Subject: Remote control tracked stump grinder

Hello,

We clear stumps for councils and estates, mostly in gardens, on lawns and on road banks. Our people now stand beside the cutter, in the chips. We want a tracked stump grinder that the operator works by radio from a safe distance. We expect to take 150 a year.

It has to pass a 1.1 m gateway with the cutter straight ahead, fit a 2.6 m trailer bed and weigh no more than 650 kg ready to work. It should drive at 6 km/h, and climb and work on 20° banks. Mean ground pressure must stay under 20 kPa. When one track climbs a 100 mm root, the other should stay down along its whole length.

From one standing place it should clear a strip 600 mm wide. It must start on stumps 300 mm high and finish 150 mm below the ground. Expect the disc to meet 2,500 N upwards, 1,600 N sideways and 68 Nm when it jams. It must be at rest within one second of a stop command.

The grinder should come off on site, by one person without lifting gear, because the carrier will get other tools later. The electrics are to be 12 V, like the rest of our fleet. The machine lives outdoors, gets pressure-washed, and brushes against hedges and gateposts.

The maker should be a normal builder of groundcare machines, with its own machining, fabrication and paint shops, and with suppliers for castings, forgings, mouldings, extrusions, rubber, gears, hydraulics, drives and electronics.

Regards,
Plant manager

## Design

**What the stump and the bank ask for**

The disc sits about 1.08 m ahead of the lift's pivot, so 2,500 N upwards is 2.7 kNm on the lift. It sits 613 mm ahead of the swing's pivot, so 1,600 N sideways is 0.98 kNm on the swing. At the full 650 kg, a 20° bank with a tenth of the weight as rolling drag takes 6.38 kN × (0.34 + 0.10) = 2.8 kN of pull.

**Getting 10 kW out to a moving disc**

I want 55 Nm at 1,700 rpm, which is 9.8 kW. An electric cutter on 12 V would draw over 800 A. A belt or shaft from the engine would have to cross both the lift and the swing. Oil crosses them in two hoses, so a 20 cm³ bent-axis motor sits on the head. An 11 cm³ gear pump feeds it.

A 17 kW petrol V-twin drives all the pumps through one jaw coupling. With cutter, lift and swing all at relief, the pumps take (11 × 210 + 2 × 140 + 1 × 65) / 20π = 42 Nm, or about 47 Nm with a tenth lost. The engine is rated at 45 Nm and peaks at 48, so it will lug there. The idling track pumps and the alternator come on top: before release their drag has to be added up, and a relief setting lowered if the sum passes 48 Nm.

**Sweeping without tearing the lawn**

Turning the whole carrier to sweep would scuff the turf at every pass. Instead the boom swings ±30° on a 40 mm king pin. At the bottom of the disc this clears 2 × (613 sin 30° + 32.25 cos 30°) = 669 mm; the front teeth sweep about 840 mm.

Two cross-connected cylinders of 32 mm bore work it at 65 bar. Their weakest torque, moving into the end of the swing, is 0.92 kNm, or 1.5 kN at the disc. A 1,600 N snatch can therefore stall the sweep there. With the valve shut, the oil holds it at about 70 bar.

The upward load puts 1.53 kNm on the king pin. Its bushes are 63 mm apart between centres, so each takes 24 kN, or 15 MPa on 40 × 40 mm; such bushes take about 70.

**Lifting, and holding depth**

Two cylinders of 40 mm bore pull the lift up. At 140 bar and the worst lever, 115 mm, they give 2 × 766 mm² × 14 MPa × 0.115 m = 2.47 kNm. The tool, estimated at 125 kg, needs less than 1.4 kNm even if all of it hung at the disc. The 2.7 kNm upward load raises 94 bar in the piston sides, of the cylinders' rated 180, behind a load-holding valve.

If the oil there were simply shut in, a lasting 2,500 N upwards could lift the machine's front. So the load-holding valve's block also carries an adjustable relief valve, from the piston sides into the rod sides' line. The lift valve opens that line to the tank at rest and while the head is lowered. The rod sides refill from it as the head rises, and the rest of the oil goes to the tank.

**Tracks that follow the ground**

Rigid track frames would leave the machine standing on three points over a root. Springs would let the cutter bob. So each frame rocks on a 40 mm stub axle, and a beam across the tail makes one rise as the other falls. Each rocks 8° either way; a 100 mm root over the 1,011 mm between sprocket and idler asks for 5.7° between them. The chassis still takes half of that pitch.

Each sprocket sits directly on a 160 cm³ motor with a spring-applied brake. The bank needs 2.8 kN / 2 × 0.126 m = 176 Nm from each, against 300 Nm rated. Eleven teeth on 72 mm pitch at 147 rpm give 7 km/h.

In reverse, the drive pulls the idler back with twice the track's pull, 2 × 2.4 = 4.8 kN. The tension spring is set to 5.1 kN, so the idler stays out at rated torque. At the motor's 450 Nm peak it gives way.

The motor hangs from one plate. At the recoil stop the track pulls 8.3 kN, 52 mm beside that plate, which would put about 250 MPa into the bare 8 mm steel. Two welded ribs make a channel of it.

**Stopping the disc**

Shutting off the feed alone would leave the disc coasting. A valve on the cutter motor closes its outlet when the feed falls, and the motor then pumps against 180 bar. With about 0.18 kg m² turning, and an unloaded disc at up to 1,980 rpm, 0.18 × 207 / 57 gives 0.65 s, before any delay in radio and valves. The stop button and the receiver can each drop two relays, which stand in series before all the outputs.

**The head**

The 15 mm disc carries twelve carbide teeth in bolted holders of wear steel, which slide out through the open front of the guard. A 40 mm shaft runs in two spherical roller bearings, 145 mm apart between centres; one is located and one floats. At 68 Nm the motor's 6 mm key, with its round ends, sees 6.8 kN / 142 mm² = 48 MPa in shear. Its flank, 19 × 2.5 mm, sees 143 MPa, under half of key steel's yield.

**Made 150 times a year**

That is too few for press tools, so the structure is laser-cut, folded and welded. Frames are mostly S355; the chassis's walls, the decks and the oil tank are S235. Pivot bosses are turned, welded in and then bored or reamed, because welding pulls holes out of line. Bores and threads are masked for powder coating. Pivot pins are 42CrMo4.

Some pieces are made differently. The top cover is vacuum-formed ASA, which lets the radio through. The fuel tank is rotationally moulded HDPE, held by foam pads behind a steel shield, across the machine from the exhaust. The guard rails are bent stainless tube, which has no paint to lose on gateposts.

Engine, pumps, motors, cylinders, valves, tracks, bearings, cooler and radio are bought.

**Oil, hoses and wires**

The tank holds 16 L, with 65 mm over the strainer. On a 20° side slope the surface drops at most 28 mm at the strainer's end, so it stays covered. Track hoses leave through lined slots in the frame sides. The cutter's two hoses arch over the boom in a spiral wrap, with slack for the swing. Tool hoses end in flat-face couplers, and the tool's cable in an M12 plug.

**Building and servicing**

Chassis first, then valves, power unit, tanks, electrics, lift, track units, beam, covers, and the tool last. The oil filter comes out through a plugged hole in the frame side. Track tension is set through a window with the track on.

The tool hangs on four pins with linch pins. Unpinned, it stands on its head and two folding legs.

**Check against the brief**

- Width 1.1 m: met, 995 mm over the tracks.
- Length 2.6 m: met, about 2.35 m.
- Mass 650 kg: met on estimate, 565 kg with fluids; to be weighed.
- 6 km/h: met by calculation, 7 km/h.
- 20° bank: motor torque met straight uphill; turning, grip, and the engine's lubrication at that angle, to be tested. Tipping, with the head raised and swung downhill, isn't shown: the centre of gravity has to be worked out first.
- Ground pressure 20 kPa: met on the mean, 5.54 kN / (2 × 0.2 × 1.011 m²) = 13.7 kPa.
- 100 mm root: met, 5.7° of the 16° available.
- 600 mm strip: met down to 78 mm deep, 669 mm at the disc's bottom; missed at 150 mm deep. Before release, the boom needs a wider swing and a new cylinder layout.
- Stumps 300 mm high: met; the teeth clear 370 mm even at the end of the swing.
- 150 mm deep: to be tested. The teeth reach far past it, but beyond 78 mm the head itself enters the hole, which must be cut wide enough for it and the motor on its right. At 150 mm the motor's housing meets the uncut side on the right about 10° early, and the bearing cap the one on the left about 7° early. That leaves 613 × (sin 20° + sin 23°) + 32.25 × (cos 20° + cos 23°) = 509 mm at most.
- Disc loads: the bushes, key and cylinders worked out above carry them; the welded structure is to be tested. The sweep may stall at 1.5 kN, so the new cylinder layout must also give 0.98 kNm right to the ends of the swing. A lasting 2,500 N upwards may lift the machine's front unless the relief valve on the lift cylinders' piston sides lets the head rise first. Its setting has to be found by test before release, also nose-up on a 20° bank, and must still let the load-holding valve open to lower the head. The head will ride up in the hardest cuts; the buyer has still to be asked whether lighter passes will do there.
- Stop in one second: met by calculation, 0.65 s without the delays; to be tested.
- Tool off by one person: to be tested.
- 12 V: met; battery, alternator, starter, valves, fan, lamps and radio are all 12 V.
- Radio range, weather, pressure washing, hedges and gateposts: to be tested.

Oil cooling, 7 kW at 60 K above the air, also needs a hot-day test.

The model still has the ±30° swing and its old cylinder layout.

design.py (build123d, millimetres) builds the pieces and their assembly, and ends with product, the parts list, where each made piece names the folder of its shop programs. Its other words: bodies: what moves as one, the first standing still; joins: how the copies of a body hold; joints: a tree, each at 0 in the pose drawn; stops: copies that meet at the end of a range; loops: pins that close a linkage; couples: gears, screws, belts and cables; springs: their two ends; cables: drawn only; order: each copy with the way it comes from, and how far; show: about six seconds of the product at work; digs: goes into the ground; yearly: how many are made in a year; spec: the ratings, loads, sizes and flows of such a product; drives: what moves each axis; tools: tool points with their payload. Part 1 of 5:

FILE: design.py
"""Radio-controlled tracked carrier with a swinging stump grinder. x forward, y to the left, z up."""
import functools
import math
from collections import namedtuple

from build123d import *


SIDES = (-1, 1)  # right, left
FWD, BACK, LEFT, RIGHT, UP, DOWN = (1, 0, 0), (-1, 0, 0), (0, 1, 0), (0, -1, 0), (0, 0, 1), (0, 0, -1)
SOCKET, SOCKET_L = (12, 1), 11  # M12 connectors, IEC 61076-2-101
CLEAR = {3: 3.4, 4: 4.5, 5: 5.5, 6: 6.6, 8: 9, 10: 11, 12: 13.5, 16: 17.5}  # clearance holes
PITCH = {3: 0.5, 4: 0.7, 5: 0.8, 6: 1, 8: 1.25, 10: 1.5, 12: 1.75, 16: 2}
G14, G38, G12, G34, G114 = (13.16, 1.337), (16.66, 1.337), (20.96, 1.814), (26.44, 1.814), (41.91, 2.309)  # ISO 228 ports: diameter, pitch
SPOT_FACE, SPOT_DEPTH = {G14: 25, G38: 28, G12: 34}, 1  # ISO 1179-1 sealing faces
WELD_PLAY = 0.4  # of a cut hole round what is welded into it
RUN = 0.08  # play of a pin in its bushes
PIN_PLAY = 0.3  # of a cut hole round a spigot
SHIM_T = 1  # what goes into a welded frame is so much narrower on each side, and is shimmed
Ram = namedtuple("Ram", "bore rod tube closed stroke")

# Tracks
WIDTH, TRACK_W, LINKS = 995, 200, 38
TRACK_Y = (WIDTH - TRACK_W) / 2
CARCASS, TREAD, CORD = 18, 22, 11  # the cord lies this far outside the inner face
GUIDE_H, GUIDE_IN, GUIDE_OUT = 20, 12, 26  # guide lugs
SPROCKET_R, IDLER_R, ROLLER_R = 115, 90, 55
RUNWAY = CARCASS + TREAD  # height of the lower run's inner face
SPROCKET, IDLER = (-495, RUNWAY + SPROCKET_R), (516, RUNWAY + IDLER_R)
ROLLERS = [(-285 + 220 * k, RUNWAY + ROLLER_R) for k in range(3)]
SPROCKET_TEETH, SPROCKET_T, SPROCKET_PCD, SPROCKET_BORE = 11, 20, 85, 60
CARRIER_AT = 500  # along the upper run, from the sprocket to the roller that carries it
FRAME_IN, FRAME_T, PLATE_LOW, PLATE_TAIL = 48, 8, 66, 82  # from the track's middle to its frame's plates; their lower edge; their reach round the motor
FRAME_OUT, PLATE_CREST = FRAME_IN + FRAME_T, (130, 222)
RIB_T, RIB_W, RIB_IN, RIB_START, RIB_L, RIB_TAPER = 6, TRACK_W / 2 - FRAME_OUT, 2.5, 40, (665, 270), 60  # inside the plate's edges, from its tail; the upper one and the lower
WEBS, WEB_H, WEB_NOTCH, SPRING_WEB_X, SPRING_WEB_H = [(x, 183) for x in (-340, -175, -72.5, 177.5)], 56, 26, 222, 100
ROLLER_W, IDLER_W, WHEEL_HUB, WHEEL_GAP, BEARING_SPAN, CAP_D = 92, 80, 66, 2 * (GUIDE_OUT + 2), 68, 58
WHEEL_BEARING = (25, 52, 15)  # 6205
AXLE = 24.98
DRIVE_PILOT, DRIVE_SHAFT, DRIVE_BOLTS, DRIVE_END = 82.55, 32, 104, 194  # SAE A pilot, square of the bolts
HUB_BACK, HUB_NOSE = 36, -22  # the sprocket hub's ends, inboard from the track's middle
RECOIL, SLOT_BACK, FORK_X, FORK_T, FORK_W, FORK_H, BRIDGE_T = 12, 26, 405, 6, 2 * (FRAME_IN - 1), 50, 15
ROD_L, TAKE_UP, NUT_H, THIN_NUT_H = 260, 32, 14.8, 8  # the rod screws the idler so far forward, or 20 back to fit the track
SPANNER_AT, SPANNER_WINDOW = (FORK_X - 8, IDLER[1] + 4), (106, 64, 16)  # it spans the rod's nuts over the whole take-up
SPRING_WIRE, SPRING_D, SPRING_COILS, SPRING_FREE, SPRING_L = 13, 73, 5, 141, 122  # 5.1 kN as fitted, over twice the track's rated pull; 8.3 kN at the stop
SPRING_X, SEAT_T = SPRING_WEB_X + FRAME_T / 2, 6

# Suspension: a beam across the tail links the track frames, so that they rock against each other and the chassis keeps its pitch
PIVOT, BOSS_L, THRUST_T, BIG_PIN = (100, 175), 124, 2, 40
BIG_BUSH, BEAM_BUSH, SMALL_BUSH, EYE_BUSH = (BIG_PIN, 44, 40), (BIG_PIN, 44, 20), (25, 28, 25), (20, 23, 25)
PIVOT_SEAL, SEAL_SEAT = (BIG_PIN, 47, 4), 5
CROSS_TUBE, TUBE_WALL, COLLAR_D, COLLAR_L = 60, 5, 68, 45
AXLE_IN, AXLE_SOCKET_L, AXLE_LOCK, LOCK_SEAT, LOCK_THREAD = 80, 85, 26, (24, 3), 26  # an axle stands so deep in its socket; its bolt's place, spot face and thread
END_PLAY, CLINCH_HOLE = 0.2, 8.7
STUB_Y = TRACK_Y - BOSS_L / 2 - THRUST_T - END_PLAY
BEAM, BEAM_SWING = (-652, 225), 24  # x and z of its pivot; at the end of its swing the frames have rocked 8 degrees
BEAM_ARM, BEAM_RISE, BEAM_T, BEAM_HUB, BEAM_END, BEAM_BOSS_L = 265, 40, 6, 42, 20, 54
BRACE_X = -548
LINK_Y, LINK_Z, LINK_PIN, LINK_HOLE, LINK_W, LINK_BALL, LINK_EYE, BRACKET_T, BRACKET_H = 255, 150, 12, 12.2, 31, 28.5, (42, 15), 10, 70
HEEL = (BEAM[0] - BEAM_BOSS_L / 2 - 2, BEAM[1] - BEAM_END + BEAM_RISE * math.cos(math.radians(BEAM_SWING)) - BEAM_ARM * math.sin(math.radians(BEAM_SWING)))  # the frame sides' tails stop the beam
END_WASHER_T = 6

# Chassis and body
TUB, SIDE_T, WALL_T = 188, 8, 4
TUB_OUT = TUB + SIDE_T
REAR, FRONT, BELLY, DECK, WALL_TOP = -620, 410, 110, 320, 605
REAR_FOOT, FRONT_FOOT = 190, 215  # where the walls stand on the belly plate
BODY, PANEL_T, KINK, KINK_ANGLE, CREASE, LEAN, BAND = 283, 2, 150, 19, 530, 15, 85
DECK_BOLTS = [(x, DECK - 24) for x in (-598, -300, -60, 280)]
SKIRT_SCREWS = [(x, DECK - 19) for x in (-270, -70, 125)]
REAR_SCREWS = [(REAR + 26, z) for z in (360, 495)]
NOSE_SCREWS = [(422, z) for z in (365, 495)]
HOSE_SLOT = (-50, 240, 140, 70, 33)  # x, z, length, height, corner
LOUVRES, LOUVRE_PITCH, LOUVRE_SLANT = 9, 17, -6
GUARD_X, GUARD_TOP, GUARD_LOW, GUARD_DEEP, GUARD_T = (-465, 20), 505, (400, 350), 45, 1.5
GUARD_SCREWS = [(x, z) for x, lowest in ((-512, 422), (67, 368)) for z in (lowest, 488)]
LAMP_AT, LAMP_SCREWS, LAMP_SOCKET = (160, 46), 80, -20  # on the leaning band
COVER_TOP, COVER_HEM, COVER_LOBE, COVER_WALL = 690, 608, 565, 3.5
TONGUE_W, TONGUE_REACH = 180, 115
COVER_SCREWS = [(x, s * 60) for x in (REAR + TONGUE_REACH - 18, FRONT - TONGUE_REACH + 18) for s in SIDES]
STOP_AT, STOP_T = (455, 621), 5
RAIL_D, RAIL_WALL, RAIL_R, STRUT_D, CHEEK_T = 25, 2, 60, 20, 4
TOP_RAIL = dict(z=697, y=355, rear=-670, kink=335, neck=500, end=566)
LOW_RAIL = dict(z=535, y=405, rear=-660, kink=295, neck=556, end=622)
STRUTS_X, STAY_Y = (-440, 80), 205
STAY_BOLTS = [(STAY_Y + 28, z) for z in (500, 560)]
CHEEK_BOLTS = [(560, 655), (578, 620)]

# Power unit
MOUNT_D, MOUNT_H, BED_T = 40, 30, 8
BED_Z = BELLY + WALL_T + MOUNT_H
MOUNTS = [(x, s * 120) for x in (-345, -15) for s in SIDES]
ENGINE_X, CRANK_H, CRANK_D, PUMP_SHAFT = -70, 127, 25.4, 19.05
CRANK_Z = BED_Z + BED_T + CRANK_H
ENGINE_FEET = [(x, s * 95) for x in (-190, -40) for s in SIDES]
BELL_L, BELL_BORE, BELL_FLANGE, BELL_SEAT, PUMP_BOLTS = 120, 100, 18, 22, 106.4
CRANK_L, COUPLING_Z, COUPLING_D, COUPLING_HUB, SPIDER = 74, 22, 65, 35, 20  # from the engine's face: the end of its SAE J609 shaft, and the size 28 jaw coupling
BELL_PILOT, BELL_PCD = 146.05, 165  # SAE J609 flange B
TAIL_PIPE, TAIL_D, OIL_FILTER, FILTER_HOLE = (-243, 168), 30, (-120, -70), 100  # from the crank's axis
SCREEN_D, SHROUD_FACE = 210, -306
OIL_X, OIL_Y, OIL_Z, OIL_T, OIL_TOP_T, OIL_HEAD_T = (0, 381), 135, (395, 585), 2, 5, 6  # 18.7 litres, filled with 16: 65 over the strainer, and 19 over the float
OIL_BOLTS = [(350, z) for z in (470, 560)]
FILLER, RETURN, SENDER, SUCTION, DRAIN, CASE_DRAIN = (255, -70), (250, 60), (190, 0), (172, -100), (298, 84), (250, 110)
BAFFLE_X, BAFFLE_END, BAFFLE_TOP, FLOAT_Z = 222, -60, 520, 534  # the float warns at 14 litres, 46 over the strainer
HAND_HOLE, HAND_HOLE_SIZE, HATCH_RIM, HATCH_T, GASKET_T, GASKET_SET = (80, 28), (100, 152, 15), 21, 4, 2, 1.7
SUCTION_BOLTS, SUCTION_HOLE, SUCTION_PAD, SUCTION_HEAD = (58.7, 30.2), 32, (82, 70, 24), 14  # ISO 6162-1 flange, DN 32
SUCTION_RING, SUCTION_GROOVE, SUCTION_THREAD = (37.69, 3.53), (44.5, 4.2, 2.8), 18  # its O-ring: bore and cord; the groove: outside, width and depth
ELBOW_D, ELBOW_R, ELBOW_RISE, ELBOW_REACH, STRAINER_D, STRAINER_L, STRAINER_THREAD = 42.4, 32, 50, 54, 86, 140, 16  # the strainer lies across the tank, 5 over its floor
BULKHEAD_X, DUCT_Y, DUCT_TOP, DUCT_T, INTAKE_D = -384, 114, 398, 2, SCREEN_D + 12  # the engine's cooling air comes through a box of its own
INTAKE, INTAKE_SIZE, GRILLE_SCREWS, AIR_SLOT, AIR_PITCH = (-37, 331), (258, 118), (278, 82), 16, 20  # y and z of the opening in the rear wall
PAD, PAD_GAP, END_PAD, END_GAP = (40, 60, 12), 7, (40, 100, 25), 17  # the foam round the fuel tank is squeezed by a third or more, and takes up its swelling
FUEL_X, FUEL_WALL, FUEL_FLOOR, FUEL_SEAT, FUEL_TOP = (REAR + WALL_T + BULKHEAD_X - DUCT_T) / 2, 4, BELLY + WALL_T + PAD_GAP, DECK + PAD_GAP, 652  # 9.3 litres
FUEL_L, FUEL_IN, FUEL_SUMP, FUEL_OUT, FUEL_CHAMFER = 2 * (BULKHEAD_X - DUCT_T - END_GAP - FUEL_X), DUCT_Y + PAD_GAP, 176, 264, 36
FUEL_SECTION = [(FUEL_IN, FUEL_FLOOR), (FUEL_SUMP, FUEL_FLOOR), (FUEL_SUMP, FUEL_SEAT), (FUEL_OUT, FUEL_SEAT), (FUEL_OUT, 535), (236, FUEL_TOP), (FUEL_IN, FUEL_TOP)]  # y, z
STRAP_T, STRAP_H, STRAP_LEG, STRAP_BOLT, PAD_X = 3, 60, 243, (255, 455), 60  # y of its legs' ends; y and z of its bolts; the pads' places before and behind the tank's middle
NECK, NECK_THREAD, NECK_TOP, NECK_SPIGOT, NECK_FLANGE, NECK_HOLE = (FUEL_X, 188), (52, 4), 700, 44, 2, 62
FUEL_CAP_D, FILLER_HOLE, PICK_UP, PICK_UP_HOLE = 64, 76, (-440, 148), 14
SHIELD_TOP, SHIELD_FEET, SHIELD_BOLTS = FUEL_TOP + PAD_GAP + DUCT_T, [(x, 96) for x in (-455, -410)], [(132, z) for z in (440, 570)]
HEAT_Y, HEAT_Z, HEAT_FRONT, HEAT_T, HEAT_BOLT, HEAT_FOOT = (-272, -208), 510, -66, 1.5, (-260, 528), (-46, -240)
COOLER_AT, COOLER_SIZE, PLENUM, COOLER_BOLTS = (-45, 505), (310, 210, 65), 15, (294, 160)
BATTERY, BATTERY_SIZE = (30, 212), (166, 126, 175)
BATTERY_RODS = [(BATTERY[0] + s * (BATTERY_SIZE[0] / 2 + 3.4), 235) for s in SIDES]
CASE_AT, CASE_SIZE, CASE_WALL, STAND_T = (-250, 208, 405), (220, 124, 50), 3, 3
CASE_FEET, LID_SCREWS, BOARD_SCREWS = (150, 70), (206, 110), [(x, s * 45) for x in (-91, 0, 91) for s in SIDES]
BOARD_SIZE, BOARD_T, BOARD_Z = (192, 112), 1.6, 12
HEADER_X, PIN_ONE, POLE_PITCH, SHROUD, SHROUD_LOW, PLUG_L = (-48, 48), (14, 42.4), 4, (43.4, 19.3, 28), 2, 22  # AMPSEAL, 23 poles
CASE_SPLIT = BOARD_Z + BOARD_T + SHROUD_LOW + SHROUD[2]
LOOM_Y = CASE_AT[1] + CASE_SPLIT - SHROUD[2] / 2
LOOM_AT, LOOM_SLOT = (CASE_AT[0] + 100, LOOM_Y, 567), (86, 20, 8)
STAND_SCREWS = [(CASE_AT[0] + s * 120, 250) for s in SIDES]
RECEIVER, FUSE_BOX, BOX_SCREWS, ISOLATOR, KEY_HOLE = (70, -240), (-90, 238), 110, (-90, 277, 436), 90
MANIFOLD, MANIFOLD_Z, STATION, MANIFOLD_BOLTS, MANIFOLD_GRIP = (190, 140, 90), 520, 45, (170, 110), 50
SHALLOW, DEEP, GALLERY, GALLERY_OUT, VALVE_PORT = 22, 52, 9, 12.9, 7  # drillings, under the valve face
FREE_RETURN, FREE_RETURN_D, SWING_FEED, SWING_RETURN_Y = (-60, 60), 16, (68, 68), -35  # x and depth
VALVE_PT, VALVE_AB, VALVE_SCREWS = 10.4, 8.75, [(s * x, y) for x, y in ((15.5, -21.45), (16.25, 19.05)) for s in SIDES]  # ISO 4401-03
WINDOW, WINDOW_Z = (286, 126, 30), 325

# Lift. The tool's sizes are (u, w) from the lift's pivot, with the boom level
LIFT, LIFT_POSE, LIFT_RANGE = (375, 255), 10, (-20, 25)
RAM_TOP, RAM_EYE, RAM_Y = (505, 630), (128, -22), 224
RAM_PIN, RAM_EYE_W = EYE_BUSH[0], EYE_BUSH[2]
LIFT_RAM, SWING_RAM = Ram(40, 25, 50, 340, 100), Ram(32, 20, 40, 333, 150)  # closed, a swing cylinder ends the swing
EAR_Y, EAR_BACK, EAR_LOW, EAR_TOP, RAM_BOSS_L, LIFT_BOSS_Y = 260, 480, 600, 702, 15, 150
TIE, TIE_D, TIE_WALL = (RAM_TOP[0], 673), 35, 4  # the tube that carries both ears
ARM_T, ARM_IN, ARM_OUT, FRAME_PLAY = 10, 200, 248, 1  # the play is between welded frames, on each side
LIFT_TUBE, LIFT_TUBE_END, TOOL_PINS, TOOL_PIN = (262, -25), ARM_OUT + 6, [(332, -74), (332, 78)], 20
LOCK_OUT, LOCK_PIN, PUNCH_HOLE = 8, 6, 12  # every pivot pin is kept from turning: by a screw through its head, so far outside the shank, or by a spring pin

# Swing frame
FACE_U, FACE_T, FACE_Y, WING, WING_L, LUG_T, MOUNT_T = 398, 8, 238, 25, 108, 12, 15
KING_U, SWING = 470, 30
BOOM_LOW, BOOM_TOP, BOOM_Y, BOOM_T, DECK_T, RECESS = 25, 125, 55, 6, 8, 4
BOOM_IN = BOOM_Y - BOOM_T
LUGS = (BOOM_LOW - 4, BOOM_TOP + 4)  # inner faces
CROWN = LUGS[1] + LUG_T
ANCHOR, POST, POST_D, POST_L, POST_SHOULDER = (350, 190), (260, 26), 32, 39, 30
POST_W = BOOM_TOP - RECESS - DECK_T
SHELF_W, SHELF_T, SHELF_BACK = 265, 8, 316
SHELF_BOLTS = [(364, y) for y in (0, 80)]
COUPLERS, COUPLER_SCREWS, COUPLER_TURN = [(347, -85, CROWN), (360, 35, SHELF_W)], 30, 20  # the cutter's is turned, so that its hoses clear the right cylinder at full swing
SWING_VALVE, NEEDLE_VALVE = (490, 105), (505, 210)
LEG, LEG_L, LEG_W, LEG_T, LEG_FOOT, LEG_OPEN = (180, -16), 175, 30, 6, 38, 101.5  # parking legs: y and w of the pivot; they open past upright

# Head, from the king pin
DISC, DISC_R, DISC_T, TEETH = (613, -135), 150, 15, 12
TOOTH_D, TOOTH_HOLE, HOLDER_T, HOLDER_EYE, HOLDER_SHANK, HOLDER_PITCH, HOLDER_HOLE, HOLDER_TAIL = 20.5, 10.2, 25, 19, 15, 36, 12.5, 14  # the eye lies within its tooth's cut
RIM_TOOTH, SIDE_TOOTH, HOLDER_BOLT, TOOTH_STEP = (173, 6), (165, 22), 138, 18  # radius and offset of the teeth; the outer bolt's radius; every other side tooth stands a step further in
GULLET = 36
HOOD_R, RIM_T, RIM_FROM, RIM_TO, NOSE, CHEEK_R = 213, 5, 48, 170, 49, 105
RIM_R, SHIELD = HOOD_R - 3, (22, 96)
CUTTER_BEARING, SEAL = (40, 80, 23), (50, 72, 8)  # 22208
HOUSING_L, HOUSING_SPIGOT, BEARING_Y, HUB_Y, DISC_PCD, DISC_BORE, MOTOR_PCD = 40, 150, 61, 48, 100, 60, 120
FLOAT, NIPPLE_ANGLE = 0.5, 45  # the left bearing floats so far each way
MOTOR_SHAFT, MOTOR_CLOCK, MOTOR_BEND, PORT_FACE, BLOCK_X, BLOCK_SIZE = 20, 135, 40, 82, 62, (90, 100, 55)
APRON, APRON_SLOPE, APRON_L, APRON_Y, APRON_T = (404, -81), 23, 196, 195, 4
FLAP_T, SPACER_L, SPACER_D, STRIP_T, STRIP_H, STRIP_Z, BAR_T = 6, 5, 12, 4, 26, -22, 5
SIDE_FLAP_SCREWS, REAR_FLAP_SCREWS = (-75, 0, 75), (-160, -80, 0, 80, 160)
STEM_BEND, STEM_APART, HOSE_D, WRAP_R, WRAP_ARC, WRAP_TURN, WRAP_Z = 55, 28, 22, 275, 80, 8, 570


def polar(r, angle, centre=(0, 0)):
    return centre[0] + r * math.cos(math.radians(angle)), centre[1] + r * math.sin(math.radians(angle))


def at(point, way=UP, x=None):
    """A place whose z points along way."""
    return Location(Plane(point, x or (LEFT if abs(Vector(way).X) > 0.9 else FWD), way))


def across(spot, y, s):
    """A place at spot (x, z) and y, whose z points to the side s."""
    return at((spot[0], y, spot[1]), (0, s, 0))


def outline(*points):
    """A polygon; a third number rounds that corner."""
    with BuildSketch() as flat:
        Polygon(*[p[:2] for p in points], align=None)
        for x, y, r in (p for p in points if len(p) > 2):
            fillet(flat.vertices().sort_by_distance((x, y, 0))[0], r)
    return flat.sketch


def both_ways(*half):
    """The corners of an outline that is symmetric about its second axis."""
    return [*half, *[(-p[0], *p[1:]) for p in half[::-1] if p[0]]]


def turned(*points):
    """The section of a round piece, from (diameter, z); a third number chamfers that corner."""
    spots, corners = [Vector(p[0] / 2, p[1]) for p in points], []
    for k, (p, here) in enumerate(zip(points, spots)):
        ends = (spots[k - 1], spots[(k + 1) % len(spots)])
        corners += [here + (end - here).normalized() * p[2] for end in ends] if len(p) > 2 else [here]
    return Plane.XZ * outline(*[(c.X, c.Y) for c in corners])


def strip(t, r, *points):
    """The section of a sheet, t thick to the left of the line through points, bent to the inside radius r."""
    spots = [Vector(p) for p in points]
    ways = [(b - a).normalized() for a, b in zip(spots, spots[1:])]
    near, far = [], []
    for p, a, b in zip(spots, [ways[0], *ways], [*ways, ways[-1]]):
        q, turn = p + Vector(0, 0, 1).cross(a + b) * t / (1 + a.dot(b)), a.cross(b).Z
        radii = [(), ()] if abs(turn) < 1e-6 else [(r + t,), (r,)] if turn > 0 else [(r,), (r + t,)]
        near.append((p.X, p.Y, *radii[0]))
        far.append((q.X, q.Y, *radii[1]))
    return outline(*near, *far[::-1])


def flange(plane, a, b, angle, t, r):
    """A bend along the edge a-b of the sheet on plane, which lies to the right of it: its axis, and the plane beyond it, x along the edge."""
    a, b, n = plane.from_local_coords(a), plane.from_local_coords(b), plane.z_dir
    axis = Axis(a + n * (t + r if angle > 0 else -r), (b - a) * math.copysign(1, angle))
    radius, normal = (v.rotate(Axis((0, 0, 0), axis.direction), abs(angle)) for v in (a - axis.position, n))
    return axis, Plane(axis.position + radius, b - a, normal)


def bend(plane, a, b, angle, t, r):
    """Adds that bend to the part that is open, and gives the flange's plane."""
    axis, beyond = flange(plane, a, b, angle, t, r)
    a, b, n = plane.from_local_coords(a), plane.from_local_coords(b), plane.z_dir
    revolve(Face(Wire.make_polygon([a, b, b + n * t, a + n * t])), axis, abs(angle))
    return beyond


def holes(d, spots):
    """Round holes in the sketch that is open."""
    with Locations(*spots):
        Circle(d / 2, mode=Mode.SUBTRACT)


def bore(d, depth, places):
    """Flat holes in the part that is open, down from each place."""
    with Locations(*places):
        Cylinder(d / 2, depth, align=(Align.CENTER, Align.CENTER, Align.MAX), mode=Mode.SUBTRACT)


def drill(d, depth, places):
    """Blind holes that end in a drill's point."""
    with BuildPart() as tool:
        revolve(turned((0, 0), (d, 0), (d, -depth), (0, -depth - 0.3 * d)), Axis.Z)
    with Locations(*places):
        add(tool.part, mode=Mode.SUBTRACT)


def boss(d, height, places):
    with Locations(*places):
        Cylinder(d / 2, height, align=(Align.CENTER, Align.CENTER, Align.MIN))


def hexagon(flats, height, place):
    with BuildSketch(Plane(place)) as flat:
        RegularPolygon(flats / 2, 6, major_radius=False)
    extrude(flat.sketch, height)


def block(x, y, z, r=0, axis=Axis.Z, mode=Mode.ADD):
    """A box between the limits x, y and z, its edges along axis rounded."""
    box = Solid.make_box(x[1] - x[0], y[1] - y[0], z[1] - z[0], Plane((x[0], y[0], z[0])))
    add(box.fillet(r, box.edges().filter_by(axis)) if r else box, mode=mode)


def level(part, z):
    """The edges that lie at the height z."""
    return [edge for edge in part.edges() if all(abs((edge @ k).Z - z) < 0.01 for k in (0, 0.5, 1))]


def grid(size):
    return [(a * size[0] / 2, b * size[1] / 2) for a in SIDES for b in SIDES]


def around(centre, size):
    return [(centre[0] + a, centre[1] + b) for a, b in grid(size)]


def circle_of(pcd, count, first=0):
    return [polar(pcd / 2, first + 360 * k / count) for k in range(count)]


# ---------------------------------------------------------------- track units

TRACK_RUN = IDLER[0] - SPROCKET[0]  # length of each straight
TRACK_ANGLES = (90 - 2 * math.degrees(math.atan((SPROCKET_R - IDLER_R) / TRACK_RUN)), -90)  # where the straights leave the wheels
CARRIER = polar(CARRIER_AT, TRACK_ANGLES[0] - 90, polar(SPROCKET_R - ROLLER_R, TRACK_ANGLES[0], SPROCKET))


def track_line(shift=0.0):
    """A place on the track's inner face at each link: x along the track, z outward."""
    top, low = TRACK_ANGLES
    legs = [(SPROCKET, SPROCKET_R, 180, top), (SPROCKET, SPROCKET_R, top, top), (IDLER, IDLER_R, top, low), (IDLER, IDLER_R, low, low), (SPROCKET, SPROCKET_R, low, -180)]
    lengths = [math.radians(a - b) * (r + CORD) or TRACK_RUN for _, r, a, b in legs]
    for link in range(LINKS):
        s, k = (link + shift) * sum(lengths) / LINKS, 0
        while s > lengths[k]:
            s, k = s - lengths[k], k + 1
        centre, r, a, b = legs[k]
        angle = a + (b - a) * s / lengths[k]
        (x, z), (nx, nz) = polar(r, angle, centre), polar(1, angle)
        on = s if a == b else 0
        yield Location(Plane((x + nz * on, 0, z - nx * on), (nz, 0, -nx), (nx, 0, nz)))


def loop(out):
    """The outline that lies out from the track's inner face."""
    top, low = TRACK_ANGLES
    rear, front = ([polar(r + out, a, centre) for a in angles] for centre, r, angles in ((SPROCKET, SPROCKET_R, (low, 180, top)), (IDLER, IDLER_R, (top, 0, low))))
    with BuildSketch(Plane.XZ) as flat:
        with BuildLine():
            ThreePointArc(*rear)
            Line(rear[2], front[0])
            ThreePointArc(*front)
            Line(front[2], rear[0])
        make_face()
    return flat.sketch


def make_track():
    links, half = list(track_line()), TRACK_W / 2
    with BuildPart() as lug:  # one bar of the staggered tread
        loft([Pos(0, 0, 6) * outline((-22, 19), (46, 19), (24, half), (-44, half)), Pos(0, 0, RUNWAY) * outline((-6, 27), (32, 27), (10, half - 4), (-28, half - 4))])
    with BuildPart() as guide:  # the horns of one steel cross-piece
        for s in SIDES:
            extrude(Plane.XZ.offset(s * (GUIDE_IN + GUIDE_OUT) / 2) * outline((-14, 3), (14, 3), (7, -GUIDE_H), (-7, -GUIDE_H)), (GUIDE_OUT - GUIDE_IN) / 2, both=True)
    bars = (lug.part, mirror(lug.part, Plane.XZ))
    with BuildPart() as track:
        extrude(loop(CARCASS), half, both=True)
        add([place * bars[k % 2] for k, place in enumerate(links)])
        extrude(loop(RUNWAY), half + 1, both=True, mode=Mode.INTERSECT)
        extrude(loop(0), half + 1, both=True, mode=Mode.SUBTRACT)
        add([place * horn for place in track_line(0.5) for horn in guide.solids()])
        with Locations(*links):
            Box(42, 2 * GUIDE_IN, 2 * CARCASS + 8, mode=Mode.SUBTRACT)  # for the sprocket's teeth
    return track.part


def track_plate(*tail):
    """The outline and the holes that both plates of a track frame share."""
    rear, middle, front = (x for x, _ in ROLLERS)
    low, high, slot = PLATE_LOW, 128, AXLE / 2 + 0.25
    with BuildSketch() as flat:
        add(outline(*tail, (rear + 30, low, 20), (rear + 62, high, 20), (middle - 62, high, 20), (middle - 30, low, 20), (middle + 30, low, 20),
                    (middle + 62, high - 10, 20), (front - 62, high - 10, 20), (front - 30, low, 20), (430, low, 60), (IDLER[0] + 45, 90, 15), (IDLER[0] + 45, 172, 15), (400, 200, 100), (*PLATE_CREST, 100)))
        with Locations((IDLER[0] - SLOT_BACK + 50, IDLER[1])):
            SlotCenterToCenter(100, 2 * slot, mode=Mode.SUBTRACT)  # the idler's axle slides here
        with Locations(SPANNER_AT):
            RectangleRounded(*SPANNER_WINDOW, mode=Mode.SUBTRACT)  # with the track on, a spanner slackens the lock nut and turns the rod by its jammed nuts
        with Locations((-258, 182)):
            SlotOverall(110, 40, mode=Mode.SUBTRACT)
        holes(CLEAR[12], [*ROLLERS, CARRIER])
        holes(CROSS_TUBE + WELD_PLAY, [PIVOT])
    return flat.sketch


def make_outer_track_plate():
    with BuildPart() as plate:
        with BuildSketch(Plane.XZ):
            add(track_plate((-358, 232, 25), (-358, 125, 25), (ROLLERS[0][0] - 30, PLATE_LOW, 20)))
            with Locations((-120, 182)):
                SlotOverall(70, 40, mode=Mode.SUBTRACT)
        extrude(amount=FRAME_T / 2, both=True)
    return plate.part


TAIL_CORNERS = [(SPROCKET[0] - PLATE_TAIL, SPROCKET[1] + up * PLATE_TAIL) for up in (1, -1)]


def make_inner_track_plate():
    x, z = SPROCKET
    with BuildPart() as plate:
        with BuildSketch(Plane.XZ):
            add(track_plate(*[(*corner, 40) for corner in TAIL_CORNERS]))
            holes(DRIVE_PILOT + 0.25, [SPROCKET])
            holes(CLEAR[12], [(x + a, z + b) for a, b in grid((DRIVE_BOLTS, DRIVE_BOLTS))])
        extrude(amount=FRAME_T / 2, both=True)
    return plate.part


def track_rib(length):
    """Two ribs make a channel of the plate that carries the motor; beside its flange they are welded on the far side only. The welded edge lies along x."""
    with BuildPart() as rib:
        extrude(outline((0, 0), (length, 0), (length, 10), (length - RIB_TAPER, RIB_W, 20), (RIB_TAPER / 2, RIB_W, 20), (0, 10)), RIB_T / 2, both=True)
    return rib.part


def make_upper_track_rib():
    return track_rib(RIB_L[0])


def make_lower_track_rib():
    return track_rib(RIB_L[1])


def make_track_web():
    with BuildPart() as web:
        with BuildSketch():
            Rectangle(2 * FRAME_IN, WEB_H)
            with Locations((0, WEB_H / 2)):
                RectangleRounded(WHEEL_GAP + 8, 2 * WEB_NOTCH, 6, mode=Mode.SUBTRACT)  # the upper run may sag with its guide lugs
        extrude(amount=FRAME_T / 2, both=True)
    return web.part


def make_spring_web():
    with BuildPart() as web:
        with BuildSketch():
            Rectangle(2 * FRAME_IN, SPRING_WEB_H)
            holes(CLEAR[16], [(0, 0)])
        extrude(amount=FRAME_T / 2, both=True)
    return web.part


def sleeve(inside, outside, length, edge=0.5):
    with BuildPart() as ring:
        revolve(turned((inside, 0, edge), (outside, 0, edge), (outside, length, edge), (inside, length, edge)), Axis.Z)
    return ring.part


def sealed_boss(length):
    """It takes two bushes, and a seal at each end"""
    half = [(BIG_BUSH[1], SEAL_SEAT, 0.5), (PIVOT_SEAL[1], SEAL_SEAT), (PIVOT_SEAL[1], 0, 0.5), (CROSS_TUBE, 0, 1)]
    with BuildPart() as eye:
        revolve(turned(*half, *[(p[0], length - p[1], *p[2:]) for p in half[::-1]]), Axis.Z)
    return eye.part


def make_pivot_boss():
    return sealed_boss(BOSS_L)


def make_link_bracket():
    """It reaches from the inner plate's tail, out of the track's loop, to the link's lower eye; turned over, it is the right one."""
    back, plate, face = SPROCKET[0] - PLATE_TAIL + 2, TRACK_Y - FRAME_OUT, LINK_Y + LINK_W / 2
    pin, half, eye = (BEAM[0], LINK_Z), BRACKET_H / 2, LINK_EYE[0] / 2
    with BuildPart() as bracket:
        extrude(Pos(0, 0, LINK_Z) * strip(BRACKET_T, 16, (pin[0] - eye - 5, face), (back + BRACKET_T, face), (back + BRACKET_T, plate)), half, both=True)
        extrude(Plane.XZ * outline((back + 20, LINK_Z - half), (back + 20, LINK_Z + half), (back - 25, LINK_Z + half), (pin[0] - eye, LINK_Z + eye - 4, 14), (pin[0] - eye, LINK_Z - eye + 4, 14), (back - 25, LINK_Z - half)),
                TRACK_Y, both=True, mode=Mode.INTERSECT)
        bore(LINK_HOLE, BRACKET_T, [across(pin, face, -1)])
    return bracket.part


def make_beam_plate():
    """Its lower edges rise by the swing's angle, and so land flat on the heels."""
    low = polar(BEAM_END, BEAM_SWING - 90, (BEAM_ARM, BEAM_RISE))
    knee = low[0] - (low[1] + BEAM_HUB) / math.tan(math.radians(BEAM_SWING))
    with BuildPart() as plate:
        with BuildSketch():
            add(outline(*both_ways((knee, -BEAM_HUB, 80), low, (BEAM_ARM, BEAM_RISE + BEAM_END), (knee, BEAM_HUB, 200))))
            with Locations(*[(s * BEAM_ARM, BEAM_RISE) for s in SIDES]):
                Circle(BEAM_END)
            holes(CROSS_TUBE + WELD_PLAY, [(0, 0)])
            holes(LINK_HOLE, [(s * BEAM_ARM, BEAM_RISE) for s in SIDES])
        extrude(amount=BEAM_T)
    return plate.part


def make_beam_boss():
    return sealed_boss(BEAM_BOSS_L)


LINK_L = math.dist((BEAM_ARM, BEAM[1] + BEAM_RISE), (LINK_Y, LINK_Z))


def make_link():
    """A male and a female rod end, screwed together and locked; it hangs down from the origin, whose pin lies along x."""
    head, wide = LINK_EYE
    with BuildPart() as link:
        boss(head, wide, [at((-wide / 2, 0, 0), FWD), at((0, -wide / 2, -LINK_L), LEFT)])
        revolve(turned((0, -18), (15, -18), (16, -28), (16, -52), (22, -52), (22, 28 - LINK_L), (15, 18 - LINK_L), (0, 18 - LINK_L)), Axis.Z)
        hexagon(24, 8, Pos(0, 0, -52))
        with Locations((0, 0, 0), (0, 0, -LINK_L)):
            Sphere(LINK_BALL / 2 + 0.03, mode=Mode.SUBTRACT)
    return link.part


def make_link_ball():
    with BuildPart() as ball:
        Sphere(LINK_BALL / 2)
        Cylinder(9, LINK_W)  # its spacers let it tilt by 19 degrees
        Cylinder(LINK_PIN / 2, LINK_W, mode=Mode.SUBTRACT)
    return ball.part


def wheel(r, wide):
    """A roller or idler: its two treads run on the unbroken rubber outside the guide lugs. The bearing seats are N7; shoulders and caps keep the rings in."""
    seat, face, h, gap = WHEEL_BEARING[1] - 0.02, BEARING_SPAN / 2, wide / 2, WHEEL_GAP / 2
    deep = face - WHEEL_BEARING[2]
    upper = [(45, deep), (seat, deep), (seat, face, 0.5), (CAP_D + 1, face), (CAP_D + 1, h, 0.5), (2 * r, h, 1), (2 * r, gap, 2), (WHEEL_HUB, gap)]
    with BuildPart() as body:
        revolve(turned(*upper, *[(p[0], -p[1], *p[2:]) for p in upper[::-1]]), Axis.Z)
    return body.part


def make_roller():
    return wheel(ROLLER_R, ROLLER_W)


def make_idler():
    return wheel(IDLER_R, IDLER_W)


def axle(length):
    with BuildPart() as pin:
        revolve(turned((0, -length / 2), (AXLE, -length / 2, 1), (AXLE, length / 2, 1), (0, length / 2)), Axis.Z)
        drill(12, 28, [at((0, 0, s * length / 2), (0, 0, s)) for s in SIDES])
    return pin.part


def make_roller_axle():
    """It is shorter than what it carries, so its bolts clamp the inner rings."""
    return axle(2 * (FRAME_IN - SHIM_T) - 1)


def make_idler_axle():
    return axle(2 * (FRAME_OUT + FRAME_PLAY))


def make_bearing_spacer():
    return sleeve(25.2, 32, BEARING_SPAN - 2 * WHEEL_BEARING[2], 0.3)


def dirt_cap(length):
    """Its nose bears on the inner ring; its rim leaves a narrow gap over the bearing's seal."""
    with BuildPart() as cap:
        revolve(turned((25.2, 0, 0.3), (32, 0), (32, 1), (CAP_D, 1), (CAP_D, length, 0.5), (25.2, length, 0.3)), Axis.Z)
    return cap.part


def make_roller_cap():
    return dirt_cap(FRAME_IN - SHIM_T - BEARING_SPAN / 2)


def make_idler_cap():
    return dirt_cap(FORK_W / 2 - FORK_T - BEARING_SPAN / 2 - 0.3)


def make_fork_cheek():
    reach = IDLER[0] - FORK_X
    with BuildPart() as cheek:
        with BuildSketch(Plane.XZ):
            add(outline((0, -FORK_H / 2), (reach + FORK_H / 2, -FORK_H / 2, 20), (reach + FORK_H / 2, FORK_H / 2, 20), (0, FORK_H / 2)))
            holes(25.2, [(reach, 0)])
        extrude(amount=FORK_T / 2, both=True)
    return cheek.part


def make_fork_bridge():
    """It is tapped for the rod, which moves it along."""
    with BuildPart() as bridge:
        with BuildSketch():
            Rectangle(FORK_W - 2 * FORK_T, FORK_H)
            holes(16, [(0, 0)])
        extrude(amount=BRIDGE_T)
    return bridge.part


def make_tension_spring():
    with BuildPart() as spring:
        revolve(turned((SPRING_D - 2 * SPRING_WIRE, 0), (SPRING_D, 0), (SPRING_D, SPRING_L), (SPRING_D - 2 * SPRING_WIRE, SPRING_L)), Axis.Z)
    return spring.part


def make_spring_seat():
    """Its nose guides the spring, and meets the web before the coils touch."""
    nose, tip = SPRING_D - 2 * SPRING_WIRE - 2, RECOIL - SPRING_L
    with BuildPart() as seat:
        revolve(turned((CLEAR[16], tip), (nose, tip, 1), (nose, 0), (SPRING_D, 0), (SPRING_D, SEAT_T, 1), (CLEAR[16], SEAT_T)), Axis.Z)
    return seat.part


def make_sprocket():
    root, tip = SPROCKET_R, SPROCKET_R + CARCASS
    with BuildPart() as sprocket:
        with BuildSketch():
            Circle(root)
            with PolarLocations(0, SPROCKET_TEETH):
                add(outline((root - 6, -19), (tip, -7, 3), (tip, 7, 3), (root - 6, 19)))
            holes(SPROCKET_BORE + 0.3, [(0, 0)])
            holes(28, circle_of(160, 6, 30))
            holes(CLEAR[10], circle_of(SPROCKET_PCD, 6))
        extrude(amount=SPROCKET_T / 2, both=True)
    return sprocket.part


def make_sprocket_hub():
    face = SPROCKET_T / 2
    with BuildPart() as hub:
        revolve(turned((DRIVE_SHAFT, HUB_NOSE, 0.5), (SPROCKET_BORE, HUB_NOSE, 1), (SPROCKET_BORE, face), (108, face, 0.5), (108, face + 14, 1), (SPROCKET_BORE, face + 14),
                       (SPROCKET_BORE, HUB_BACK, 1), (DRIVE_SHAFT, HUB_BACK, 0.5)), Axis.Z)
        block((0, DRIVE_SHAFT / 2 + 3.3), (-5, 5), (HUB_NOSE, HUB_BACK), mode=Mode.SUBTRACT)  # DIN 6885 keyway, 10 wide
        bore(10, 14, [Pos(x, y, face + 14) for x, y in circle_of(SPROCKET_PCD, 6)])
    return hub.part


def make_end_washer():
    with BuildPart() as washer:
        with BuildSketch():
            Circle(26)
            holes(CLEAR[12], [(0, 0)])
        extrude(amount=END_WASHER_T)
    return washer.part


def make_thrust_washer():
    with BuildPart() as washer:
        with BuildSketch():
            Circle(30)
            holes(BIG_PIN + 0.4, [(0, 0)])
        extrude(amount=THRUST_T)
    return washer.part


DRIVE_PORTS = [(23, DRIVE_END - 28), (-23, DRIVE_END - 28), (0, DRIVE_END - 58)]  # height, inboard: two oil ports and the brake


def make_track_motor():
    """Along z, inboard from the track's middle."""
    with BuildPart() as motor:
        boss(DRIVE_PILOT, FRAME_OUT - HUB_BACK - 3, [Pos(0, 0, HUB_BACK + 3)])
        block((-68, 68), (-68, 68), (FRAME_OUT, FRAME_OUT + 16), 16)
        revolve(turned((0, FRAME_OUT + 16), (96, FRAME_OUT + 16), (96, 100), (100, 100), (100, DRIVE_END, 4), (0, DRIVE_END)), Axis.Z)
        block((20, 62), (-38, 38), (DRIVE_END - 76, DRIVE_END - 10), 6, Axis.X)
        boss(20, 14, [at((62, *port), FWD) for port in DRIVE_PORTS])
        bore(40.1, 60, [at((0, 0, HUB_BACK + 3), DOWN)])
        bore(12, 16, [Pos(x, y, FRAME_OUT + 16) for x, y in grid((DRIVE_BOLTS, DRIVE_BOLTS))])
    return motor.part


def make_track_motor_shaft():
    with BuildPart() as shaft:
        revolve(turned((0, HUB_NOSE + 1), (DRIVE_SHAFT - 0.02, HUB_NOSE + 1, 1), (DRIVE_SHAFT - 0.02, HUB_BACK), (40, HUB_BACK), (40, HUB_BACK + 62.9), (0, HUB_BACK + 62.9)), Axis.Z)
        block((10, DRIVE_SHAFT / 2 + 3), (-4.99, 4.99), (HUB_NOSE + 6, HUB_BACK - 5), 4.9, Axis.X)  # its key
        bore(12, 26, [at((0, 0, HUB_NOSE + 1), DOWN)])
    return shaft.part


# ---------------------------------------------------------------- chassis

def make_frame_side():
    with BuildPart() as side:
        with BuildSketch(Plane.XZ):
            add(outline((REAR - 6, DECK), (REAR - 6, HEEL[1], 3), HEEL, (HEEL[0], BELLY - 6, 15), (338, BELLY - 6, 20), (445, 211, 30), (445, 490, 60), (550, 600, 20), (550, EAR_TOP, 8),
                        (EAR_BACK - 5, EAR_TOP, 8), (EAR_BACK - 5, WALL_TOP - 5), (300, WALL_TOP - 5, 20), (135, DECK, 20)))
            holes(CROSS_TUBE + WELD_PLAY, [PIVOT])
            holes(38 + WELD_PLAY, [LIFT])
            holes(28 + WELD_PLAY, [RAM_TOP])
            holes(TIE_D + WELD_PLAY, [TIE])
            holes(CLEAR[8], DECK_BOLTS + OIL_BOLTS)
            holes(6, NOSE_SCREWS)
            holes(FILTER_HOLE, [(ENGINE_X + OIL_FILTER[0], CRANK_Z + OIL_FILTER[1])])  # the engine's oil filter comes out here
            with Locations(HOSE_SLOT[:2]):
                RectangleRounded(*HOSE_SLOT[2:], mode=Mode.SUBTRACT)
        extrude(amount=SIDE_T / 2, both=True)
    return side.part


def make_belly_plate():
    with BuildPart() as belly:
        extrude(Plane.XZ * strip(WALL_T, 8, (REAR, REAR_FOOT), (REAR, BELLY + 50), (REAR + 50, BELLY), (FRONT - 75, BELLY), (FRONT, BELLY + 75), (FRONT, FRONT_FOOT)), TUB, both=True)
        bore(CLEAR[8], WALL_T, [Pos(x, y, BELLY + WALL_T) for x, y in MOUNTS])
        bore(40, WALL_T, [Pos(*drain, BELLY + WALL_T) for drain in (DRAIN, (-180, 0), (-440, 0), (FUEL_X, 150))])  # under the oil tank's plug, the engine, the air box and the fuel tank
    return belly.part


def tongue(plane):
    """The tongue on top of a wall that carries the cover; the wall's sketch has z inward."""
    setback = (WALL_T + 5) * math.tan(math.radians(22.5))
    rise = COVER_TOP - COVER_WALL - WALL_TOP - 10 - setback
    neck = bend(plane, (-TONGUE_W / 2, WALL_TOP + 10), (TONGUE_W / 2, WALL_TOP + 10), 45, WALL_T, 5)
    slope = rise * math.sqrt(2) - 2 * setback
    extrude(neck * outline((0, 0), (TONGUE_W, 0), (TONGUE_W, slope), (0, slope)), WALL_T)
    top, reach = bend(neck, (0, slope), (TONGUE_W, slope), 45, WALL_T, 5), TONGUE_REACH - rise - setback
    extrude(top * outline((0, 0), (TONGUE_W, 0), (TONGUE_W, reach, 10), (0, reach, 10)), WALL_T)


def make_front_wall():
    plane = Plane((FRONT, 0, 0), RIGHT, BACK)
    with BuildPart() as wall:
        with BuildSketch(plane):
            add(outline(*both_ways((TUB, FRONT_FOOT), (TUB, WALL_TOP), (TONGUE_W / 2, WALL_TOP, 4), (TONGUE_W / 2, WALL_TOP + 10))))
            with Locations((0, WINDOW_Z)):
                RectangleRounded(*WINDOW, mode=Mode.SUBTRACT)  # for the hoses
            holes(CLINCH_HOLE, [(y, MANIFOLD_Z + z) for y, z in grid(MANIFOLD_BOLTS)])
            holes(PUNCH_HOLE, [(s * LIFT_LOCK_Y, LIFT[1]) for s in SIDES])  # drill and punch reach the lift pins' locks
        extrude(amount=WALL_T)
        tongue(plane)
        bore(CLINCH_HOLE, WALL_T, [Pos(x, y, COVER_TOP - COVER_WALL) for x, y in COVER_SCREWS[2:]])
    return wall.part


def make_rear_wall():
    plane, edge = Plane((REAR, 0, 0), LEFT, FWD), BODY - WALL_T - 5
    low, high = DECK + 8, CREASE - 5
    with BuildPart() as wall:
        with BuildSketch(plane):
            add(outline(*both_ways((TUB, REAR_FOOT), (TUB, DECK), (edge - 4, DECK), (edge, low), (edge, high), (edge - 16, WALL_TOP, 8), (TONGUE_W / 2, WALL_TOP, 4), (TONGUE_W / 2, WALL_TOP + 10))))
            with Locations(COOLER_AT), GridLocations(138, AIR_PITCH, 2, 9):
                SlotOverall(130, AIR_SLOT, mode=Mode.SUBTRACT)
            with Locations(INTAKE):
                RectangleRounded(*INTAKE_SIZE, 10, mode=Mode.SUBTRACT)
            with Locations((-112, BEAM[1] + 5)), GridLocations(1, AIR_PITCH, 1, 3):
                SlotOverall(130, AIR_SLOT, mode=Mode.SUBTRACT)
            holes(CLINCH_HOLE, around(INTAKE, GRILLE_SCREWS))
            holes(CLEAR[6], [*around(COOLER_AT, COOLER_BOLTS), *SHIELD_BOLTS, STRAP_BOLT, HEAT_BOLT])
            holes(CLEAR[8], [(s * y, z) for y, z in STAY_BOLTS for s in SIDES])
            holes(TAIL_D + 16, [(TAIL_PIPE[0], CRANK_Z + TAIL_PIPE[1])])
            holes(CROSS_TUBE + WELD_PLAY, [(0, BEAM[1])])
        extrude(amount=WALL_T)
        tongue(plane)
        for a, b in (((edge, high), (edge, low)), ((-edge, low), (-edge, high))):
            extrude(bend(plane, a, b, 90, WALL_T, 5) * outline((0, 0), (high - low, 0), (high - low, 32, 8), (0, 32, 8)), WALL_T)
        bore(CLINCH_HOLE, WALL_T, [across(spot, s * BODY, s) for spot in REAR_SCREWS for s in SIDES] + [Pos(x, y, COVER_TOP - COVER_WALL) for x, y in COVER_SCREWS[:2]])
    return wall.part


def make_intake_grille():
    """It comes off to clean the engine's screen."""
    wide, high = INTAKE_SIZE
    with BuildPart() as grille:
        with BuildSketch():
            RectangleRounded(wide + 40, high + 16, 8)
            with GridLocations(wide / 2 + 2, AIR_PITCH, 2, 6):
                SlotOverall(wide / 2 - 2, AIR_SLOT, mode=Mode.SUBTRACT)
            holes(CLEAR[6], grid(GRILLE_SCREWS))
        extrude(amount=DUCT_T)
    return grille.part


def make_bulkhead():
    with BuildPart() as wall:
        with BuildSketch(Plane.YZ.offset(BULKHEAD_X)):
            add(outline(*both_ways((TUB, BELLY + WALL_T), (TUB, DUCT_TOP + 6))))
            holes(INTAKE_D, [(0, CRANK_Z)])
        extrude(amount=-DUCT_T)
    return wall.part


def make_air_duct():
    """With the rear wall and the bulkhead it shuts the engine's intake off from the bay and from the fuel tank."""
    rear, front, floor, knee = REAR + WALL_T, BULKHEAD_X - DUCT_T, BELLY + WALL_T, 50 - WALL_T + WALL_T * math.tan(math.radians(22.5))
    with BuildPart() as duct:
        extrude(Plane.YZ.offset(rear) * strip(DUCT_T, 3, (DUCT_Y, floor), (DUCT_Y, DUCT_TOP), (-TUB, DUCT_TOP), (-TUB, DECK - 10)), front - rear, dir=FWD)
        extrude(Plane.XZ * outline((rear, DUCT_TOP), (rear, floor + knee, 8), (rear + knee, floor, 8), (front, floor), (front, DUCT_TOP)), TUB, both=True, mode=Mode.INTERSECT)
        bore(CLINCH_HOLE, DUCT_T, [Pos(x, y, DUCT_TOP) for x, y in SHIELD_FEET])
    return duct.part


def make_intake_seal():
    """The engine's shroud presses it by a quarter."""
    return ring(INTAKE_D, INTAKE_D + 18, 11)


def tube(d, wall, length):
    with BuildPart() as cut:
        with BuildSketch():
            Circle(d / 2)
            Circle(d / 2 - wall, mode=Mode.SUBTRACT)
        extrude(amount=length / 2, both=True)
    return cut.part

def make_cross_tube():
    return tube(CROSS_TUBE, TUBE_WALL, 2 * (STUB_Y - COLLAR_L))


STUB_L, BEAM_AXLE_L = (length + 2 * (THRUST_T + END_PLAY) for length in (BOSS_L, BEAM_BOSS_L))  # between head and socket
AXLE_GREASE = {"stub": THRUST_T + SEAL_SEAT + BIG_BUSH[2] + 5, "beam": BEAM_AXLE_L / 2}  # between the two bushes


def lock_seat(d):
    """Where the head of an axle's bolt bears, on a socket d across."""
    return at((d / 2 - LOCK_SEAT[1], 0, -AXLE_LOCK), FWD)


def axle_socket(d, *tail):
    """Its face is z = 0. It is bored through, so that a drift drives the axle out."""
    with BuildPart() as socket:
        revolve(turned((BIG_PIN, -AXLE_SOCKET_L, 0.5), (BIG_PIN, 0, 1), (d, 0, 1), *tail), Axis.Z)
        seat = lock_seat(d)
        bore(LOCK_SEAT[0], LOCK_SEAT[1], [seat * Pos(0, 0, LOCK_SEAT[1])])
        bore(CLEAR[12], d / 2, [seat])
    return socket.part


def make_axle_socket():
    spigot = CROSS_TUBE - 2 * TUBE_WALL - WELD_PLAY
    return axle_socket(COLLAR_D, (COLLAR_D, -COLLAR_L), (spigot, -COLLAR_L), (spigot, -AXLE_SOCKET_L, 1))


def make_beam_socket():
    """It is welded into the rear wall and the brace; its bolt is reached through the intake."""
    return axle_socket(CROSS_TUBE, (CROSS_TUBE, -AXLE_SOCKET_L, 1))


def grease_way(d, depth):
    """In the pin that is open: from the nipple in its head, out of its side at depth."""
    bore(PIN_NIPPLE, 8, [Pos(0, 0, PIN_HEAD)])
    drill(6.8, PIN_HEAD + depth + 2, [Pos(0, 0, PIN_HEAD)])
    bore(3, d / 2, [at((d / 2, 0, -depth), FWD)])


def axle_pin(span, grease):
    """The head bears on z = 0. Beyond span it stands in its socket, and a bolt from the side draws it against the bore."""
    shank, head, end = BIG_PIN - RUN, CROSS_TUBE - 2, -span - AXLE_IN
    with BuildPart() as pin:
        revolve(turned((0, PIN_HEAD), (head, PIN_HEAD, 1), (head, 0), (shank, 0), (shank, end, 2), (0, end)), Axis.Z)
        drill(12, LOCK_THREAD, [at((BIG_PIN / 2, 0, -span - AXLE_LOCK), FWD)])
        grease_way(BIG_PIN, grease)
    return pin.part


def make_stub_axle():
    return axle_pin(STUB_L, AXLE_GREASE["stub"])


def make_beam_axle():
    return axle_pin(BEAM_AXLE_L, AXLE_GREASE["beam"])


def make_axle_brace():
    with BuildPart() as brace:
        with BuildSketch(Plane.YZ):
            add(outline(*both_ways((100, BELLY + WALL_T), (32, BEAM[1] + 40, 25))))
            holes(CROSS_TUBE + WELD_PLAY, [(0, BEAM[1])])
        extrude(amount=SIDE_T / 2, both=True)
    return brace.part


LIFT_LOCK_Y, TOP_LOCK_Y = (LIFT_BOSS_Y + TUB) / 2, TUB_OUT + RAM_BOSS_L / 2


def make_lift_boss():
    inner, face = LIFT_BOSS_Y - TUB, ARM_IN - 2 - FRAME_PLAY - TUB
    with BuildPart() as eye:
        revolve(turned((SMALL_BUSH[0], inner, 0.5), (48, inner, 1), (48, 0), (38, 0), (38, face, 0.5), (SMALL_BUSH[0], face, 0.5)), Axis.Z)
        bore(LOCK_PIN, 48, [at((24, 0, LIFT_LOCK_Y - TUB), FWD)])
    return eye.part


def make_ram_boss():
    with BuildPart() as eye:
        revolve(turned((RAM_PIN, -SIDE_T, 0.5), (28, -SIDE_T, 0.5), (28, 0), (36, 0), (36, RAM_BOSS_L, 1), (RAM_PIN, RAM_BOSS_L, 0.5)), Axis.Z)
        bore(LOCK_PIN, 36, [at((18, 0, TOP_LOCK_Y - TUB_OUT), FWD)])
    return eye.part


def make_tie_tube():
    return tube(TIE_D, TIE_WALL, 2 * (EAR_Y - SIDE_T))


def make_ear():
    with BuildPart() as ear:
        with BuildSketch(Plane.XZ):
            add(outline((EAR_BACK, EAR_LOW), (596, EAR_LOW, 12), (578, 670, 6), (544, 670, 6), (544, EAR_TOP - 6, 6), (EAR_BACK, EAR_TOP - 6, 15)))
            holes(28 + WELD_PLAY, [RAM_TOP])
            holes(8, CHEEK_BOLTS)
            holes(10, [TIE])  # it vents the tube while that is welded on
        extrude(amount=SIDE_T / 2, both=True)
    return ear.part


def mirrored(part):
    with BuildPart() as other:
        add(mirror(part, Plane.XZ, mode=Mode.PRIVATE))
    return other.part


def make_stop_plate():
    """It is welded flush to the right ear, so that the button stands proud of all round it."""
    low, front = EAR_LOW - STOP_AT[1], EAR_BACK - STOP_AT[0]
    with BuildPart() as plate:
        with BuildSketch():
            add(outline((-23, low, 12), (front, low), (front, 28), (-23, 23, 15)))
            holes(22.3, [(0, 0)])
        extrude(amount=-STOP_T)
    return plate.part


# ---------------------------------------------------------------- decks, panels, cover and rails

RECEIVER_SCREWS, FUSE_SCREWS = [(RECEIVER[0] + s * BOX_SCREWS / 2, RECEIVER[1]) for s in SIDES], [(FUSE_BOX[0], FUSE_BOX[1] + s * 22) for s in SIDES]
DECK_SCREWS = RECEIVER_SCREWS + [HEAT_FOOT] + STAND_SCREWS + BATTERY_RODS + FUSE_SCREWS  # three on the right deck, six on the left


def deck(s):
    """A channel beside the tub; its outer leg is the skirt behind the track."""
    with BuildPart() as channel:
        extrude(Plane.YZ.offset(REAR + WALL_T + 1) * strip(WALL_T, 5, (BODY, 245), (BODY, DECK), (TUB_OUT, DECK), (TUB_OUT, DECK - 36)), 940)
        extrude(Plane.XZ * outline((REAR, 240), (-310, 240), (-365, DECK - 28, 20), (REAR, DECK - 28)).moved(Pos(0, 0, -BODY + WALL_T)), -WALL_T, mode=Mode.SUBTRACT)  # clear of the track motor
        bore(CLEAR[8], WALL_T, [across(spot, TUB_OUT, -1) for spot in DECK_BOLTS])
        bore(CLINCH_HOLE, WALL_T, [across(spot, BODY, 1) for spot in SKIRT_SCREWS] + [Pos(x, abs(y), DECK) for x, y in DECK_SCREWS if y * s > 0])
    return channel.part


def make_left_deck():
    return deck(1)


def make_right_deck():
    return mirrored(deck(-1))


PANEL_PLANE, PANEL_LOW, PANEL_HIGH = Plane.XZ.offset(BODY), DECK + 2, CREASE - 3
SLANT = (BODY - TUB_OUT - (4 + PANEL_T) * (1 - math.cos(math.radians(KINK_ANGLE)))) / math.sin(math.radians(KINK_ANGLE))  # length of the louvred face
NOSE_BEND, BROW_BEND = ((KINK, PANEL_HIGH), (KINK, PANEL_LOW), -KINK_ANGLE, PANEL_T, 2), ((2, 3), (SLANT - 10, 3), -LEAN, PANEL_T, 2)
NOSE_PLANE = Plane(flange(PANEL_PLANE, *NOSE_BEND)[1].location * Rot(0, 0, 90))
BROW_PLANE = flange(NOSE_PLANE, *BROW_BEND)[1]  # the leaning band that carries the lamp


@functools.cache
def make_right_panel():
    main, low, high, tail = PANEL_PLANE, PANEL_LOW, PANEL_HIGH, REAR + 8
    with BuildPart() as panel:
        with BuildSketch(main):
            add(outline((tail, DECK - 28, 6), (KINK - 3, DECK - 28, 6), (KINK - 3, low), (KINK, low), (KINK, high), (KINK - 2, high), (KINK - 2, CREASE), (tail, CREASE)))
            add(outline((GUARD_X[0] + 15, GUARD_LOW[0] + 4, 15), (GUARD_X[1] - 15, GUARD_LOW[1] + 12, 15), (GUARD_X[1] - 15, GUARD_TOP - 12, 15), (GUARD_X[0] + 15, GUARD_TOP - 12, 15)), mode=Mode.SUBTRACT)
            holes(CLEAR[6], SKIRT_SCREWS + REAR_SCREWS)
            holes(CLINCH_HOLE, GUARD_SCREWS)
        extrude(amount=PANEL_T)
        long = KINK - 2 - tail
        with BuildSketch(bend(main, (tail, CREASE), (KINK - 2, CREASE), -LEAN, PANEL_T, 2)):
            add(outline((0, 0), (long, 0), (long - 3, BAND), (0, BAND, 6)))
            with Locations((125, 36)), GridLocations(42, 1, 5, 1):
                SlotOverall(62, 14, rotation=-40, mode=Mode.SUBTRACT)
        extrude(amount=PANEL_T)
        bend(main, *NOSE_BEND)
        with BuildSketch(NOSE_PLANE):
            add(outline((0, low - high), (SLANT, low - high), (SLANT, 0), (SLANT - 10, 0), (SLANT - 10, 3), (2, 3), (2, 0), (0, 0)))
            with Locations((125, (low - high) / 2 - 6)), GridLocations(1, LOUVRE_PITCH, 1, LOUVRES):
                SlotOverall(205, 8, rotation=LOUVRE_SLANT, mode=Mode.SUBTRACT)
        extrude(amount=PANEL_T)
        with BuildSketch(bend(NOSE_PLANE, *BROW_BEND)):
            add(outline((0, 0), (SLANT - 12, 0), (SLANT - 70, BAND, 6), (3, BAND)))
            holes(CLEAR[4], [(LAMP_AT[0] + s * LAMP_SCREWS / 2, LAMP_AT[1]) for s in SIDES])
            holes(SOCKET[0] + 1, [(LAMP_AT[0] + LAMP_SOCKET, LAMP_AT[1])])
        extrude(amount=PANEL_T)
        extrude(bend(NOSE_PLANE, (SLANT, 0), (SLANT, low - high), KINK_ANGLE, PANEL_T, 2) * outline((0, 0), (high - low, 0), (high - low, 32, 6), (0, 32, 6)), PANEL_T)
        bore(CLEAR[6], PANEL_T, [across(spot, -TUB_OUT - PANEL_T, -1) for spot in NOSE_SCREWS])
    return panel.part


def make_left_panel():
    return mirrored(make_right_panel())
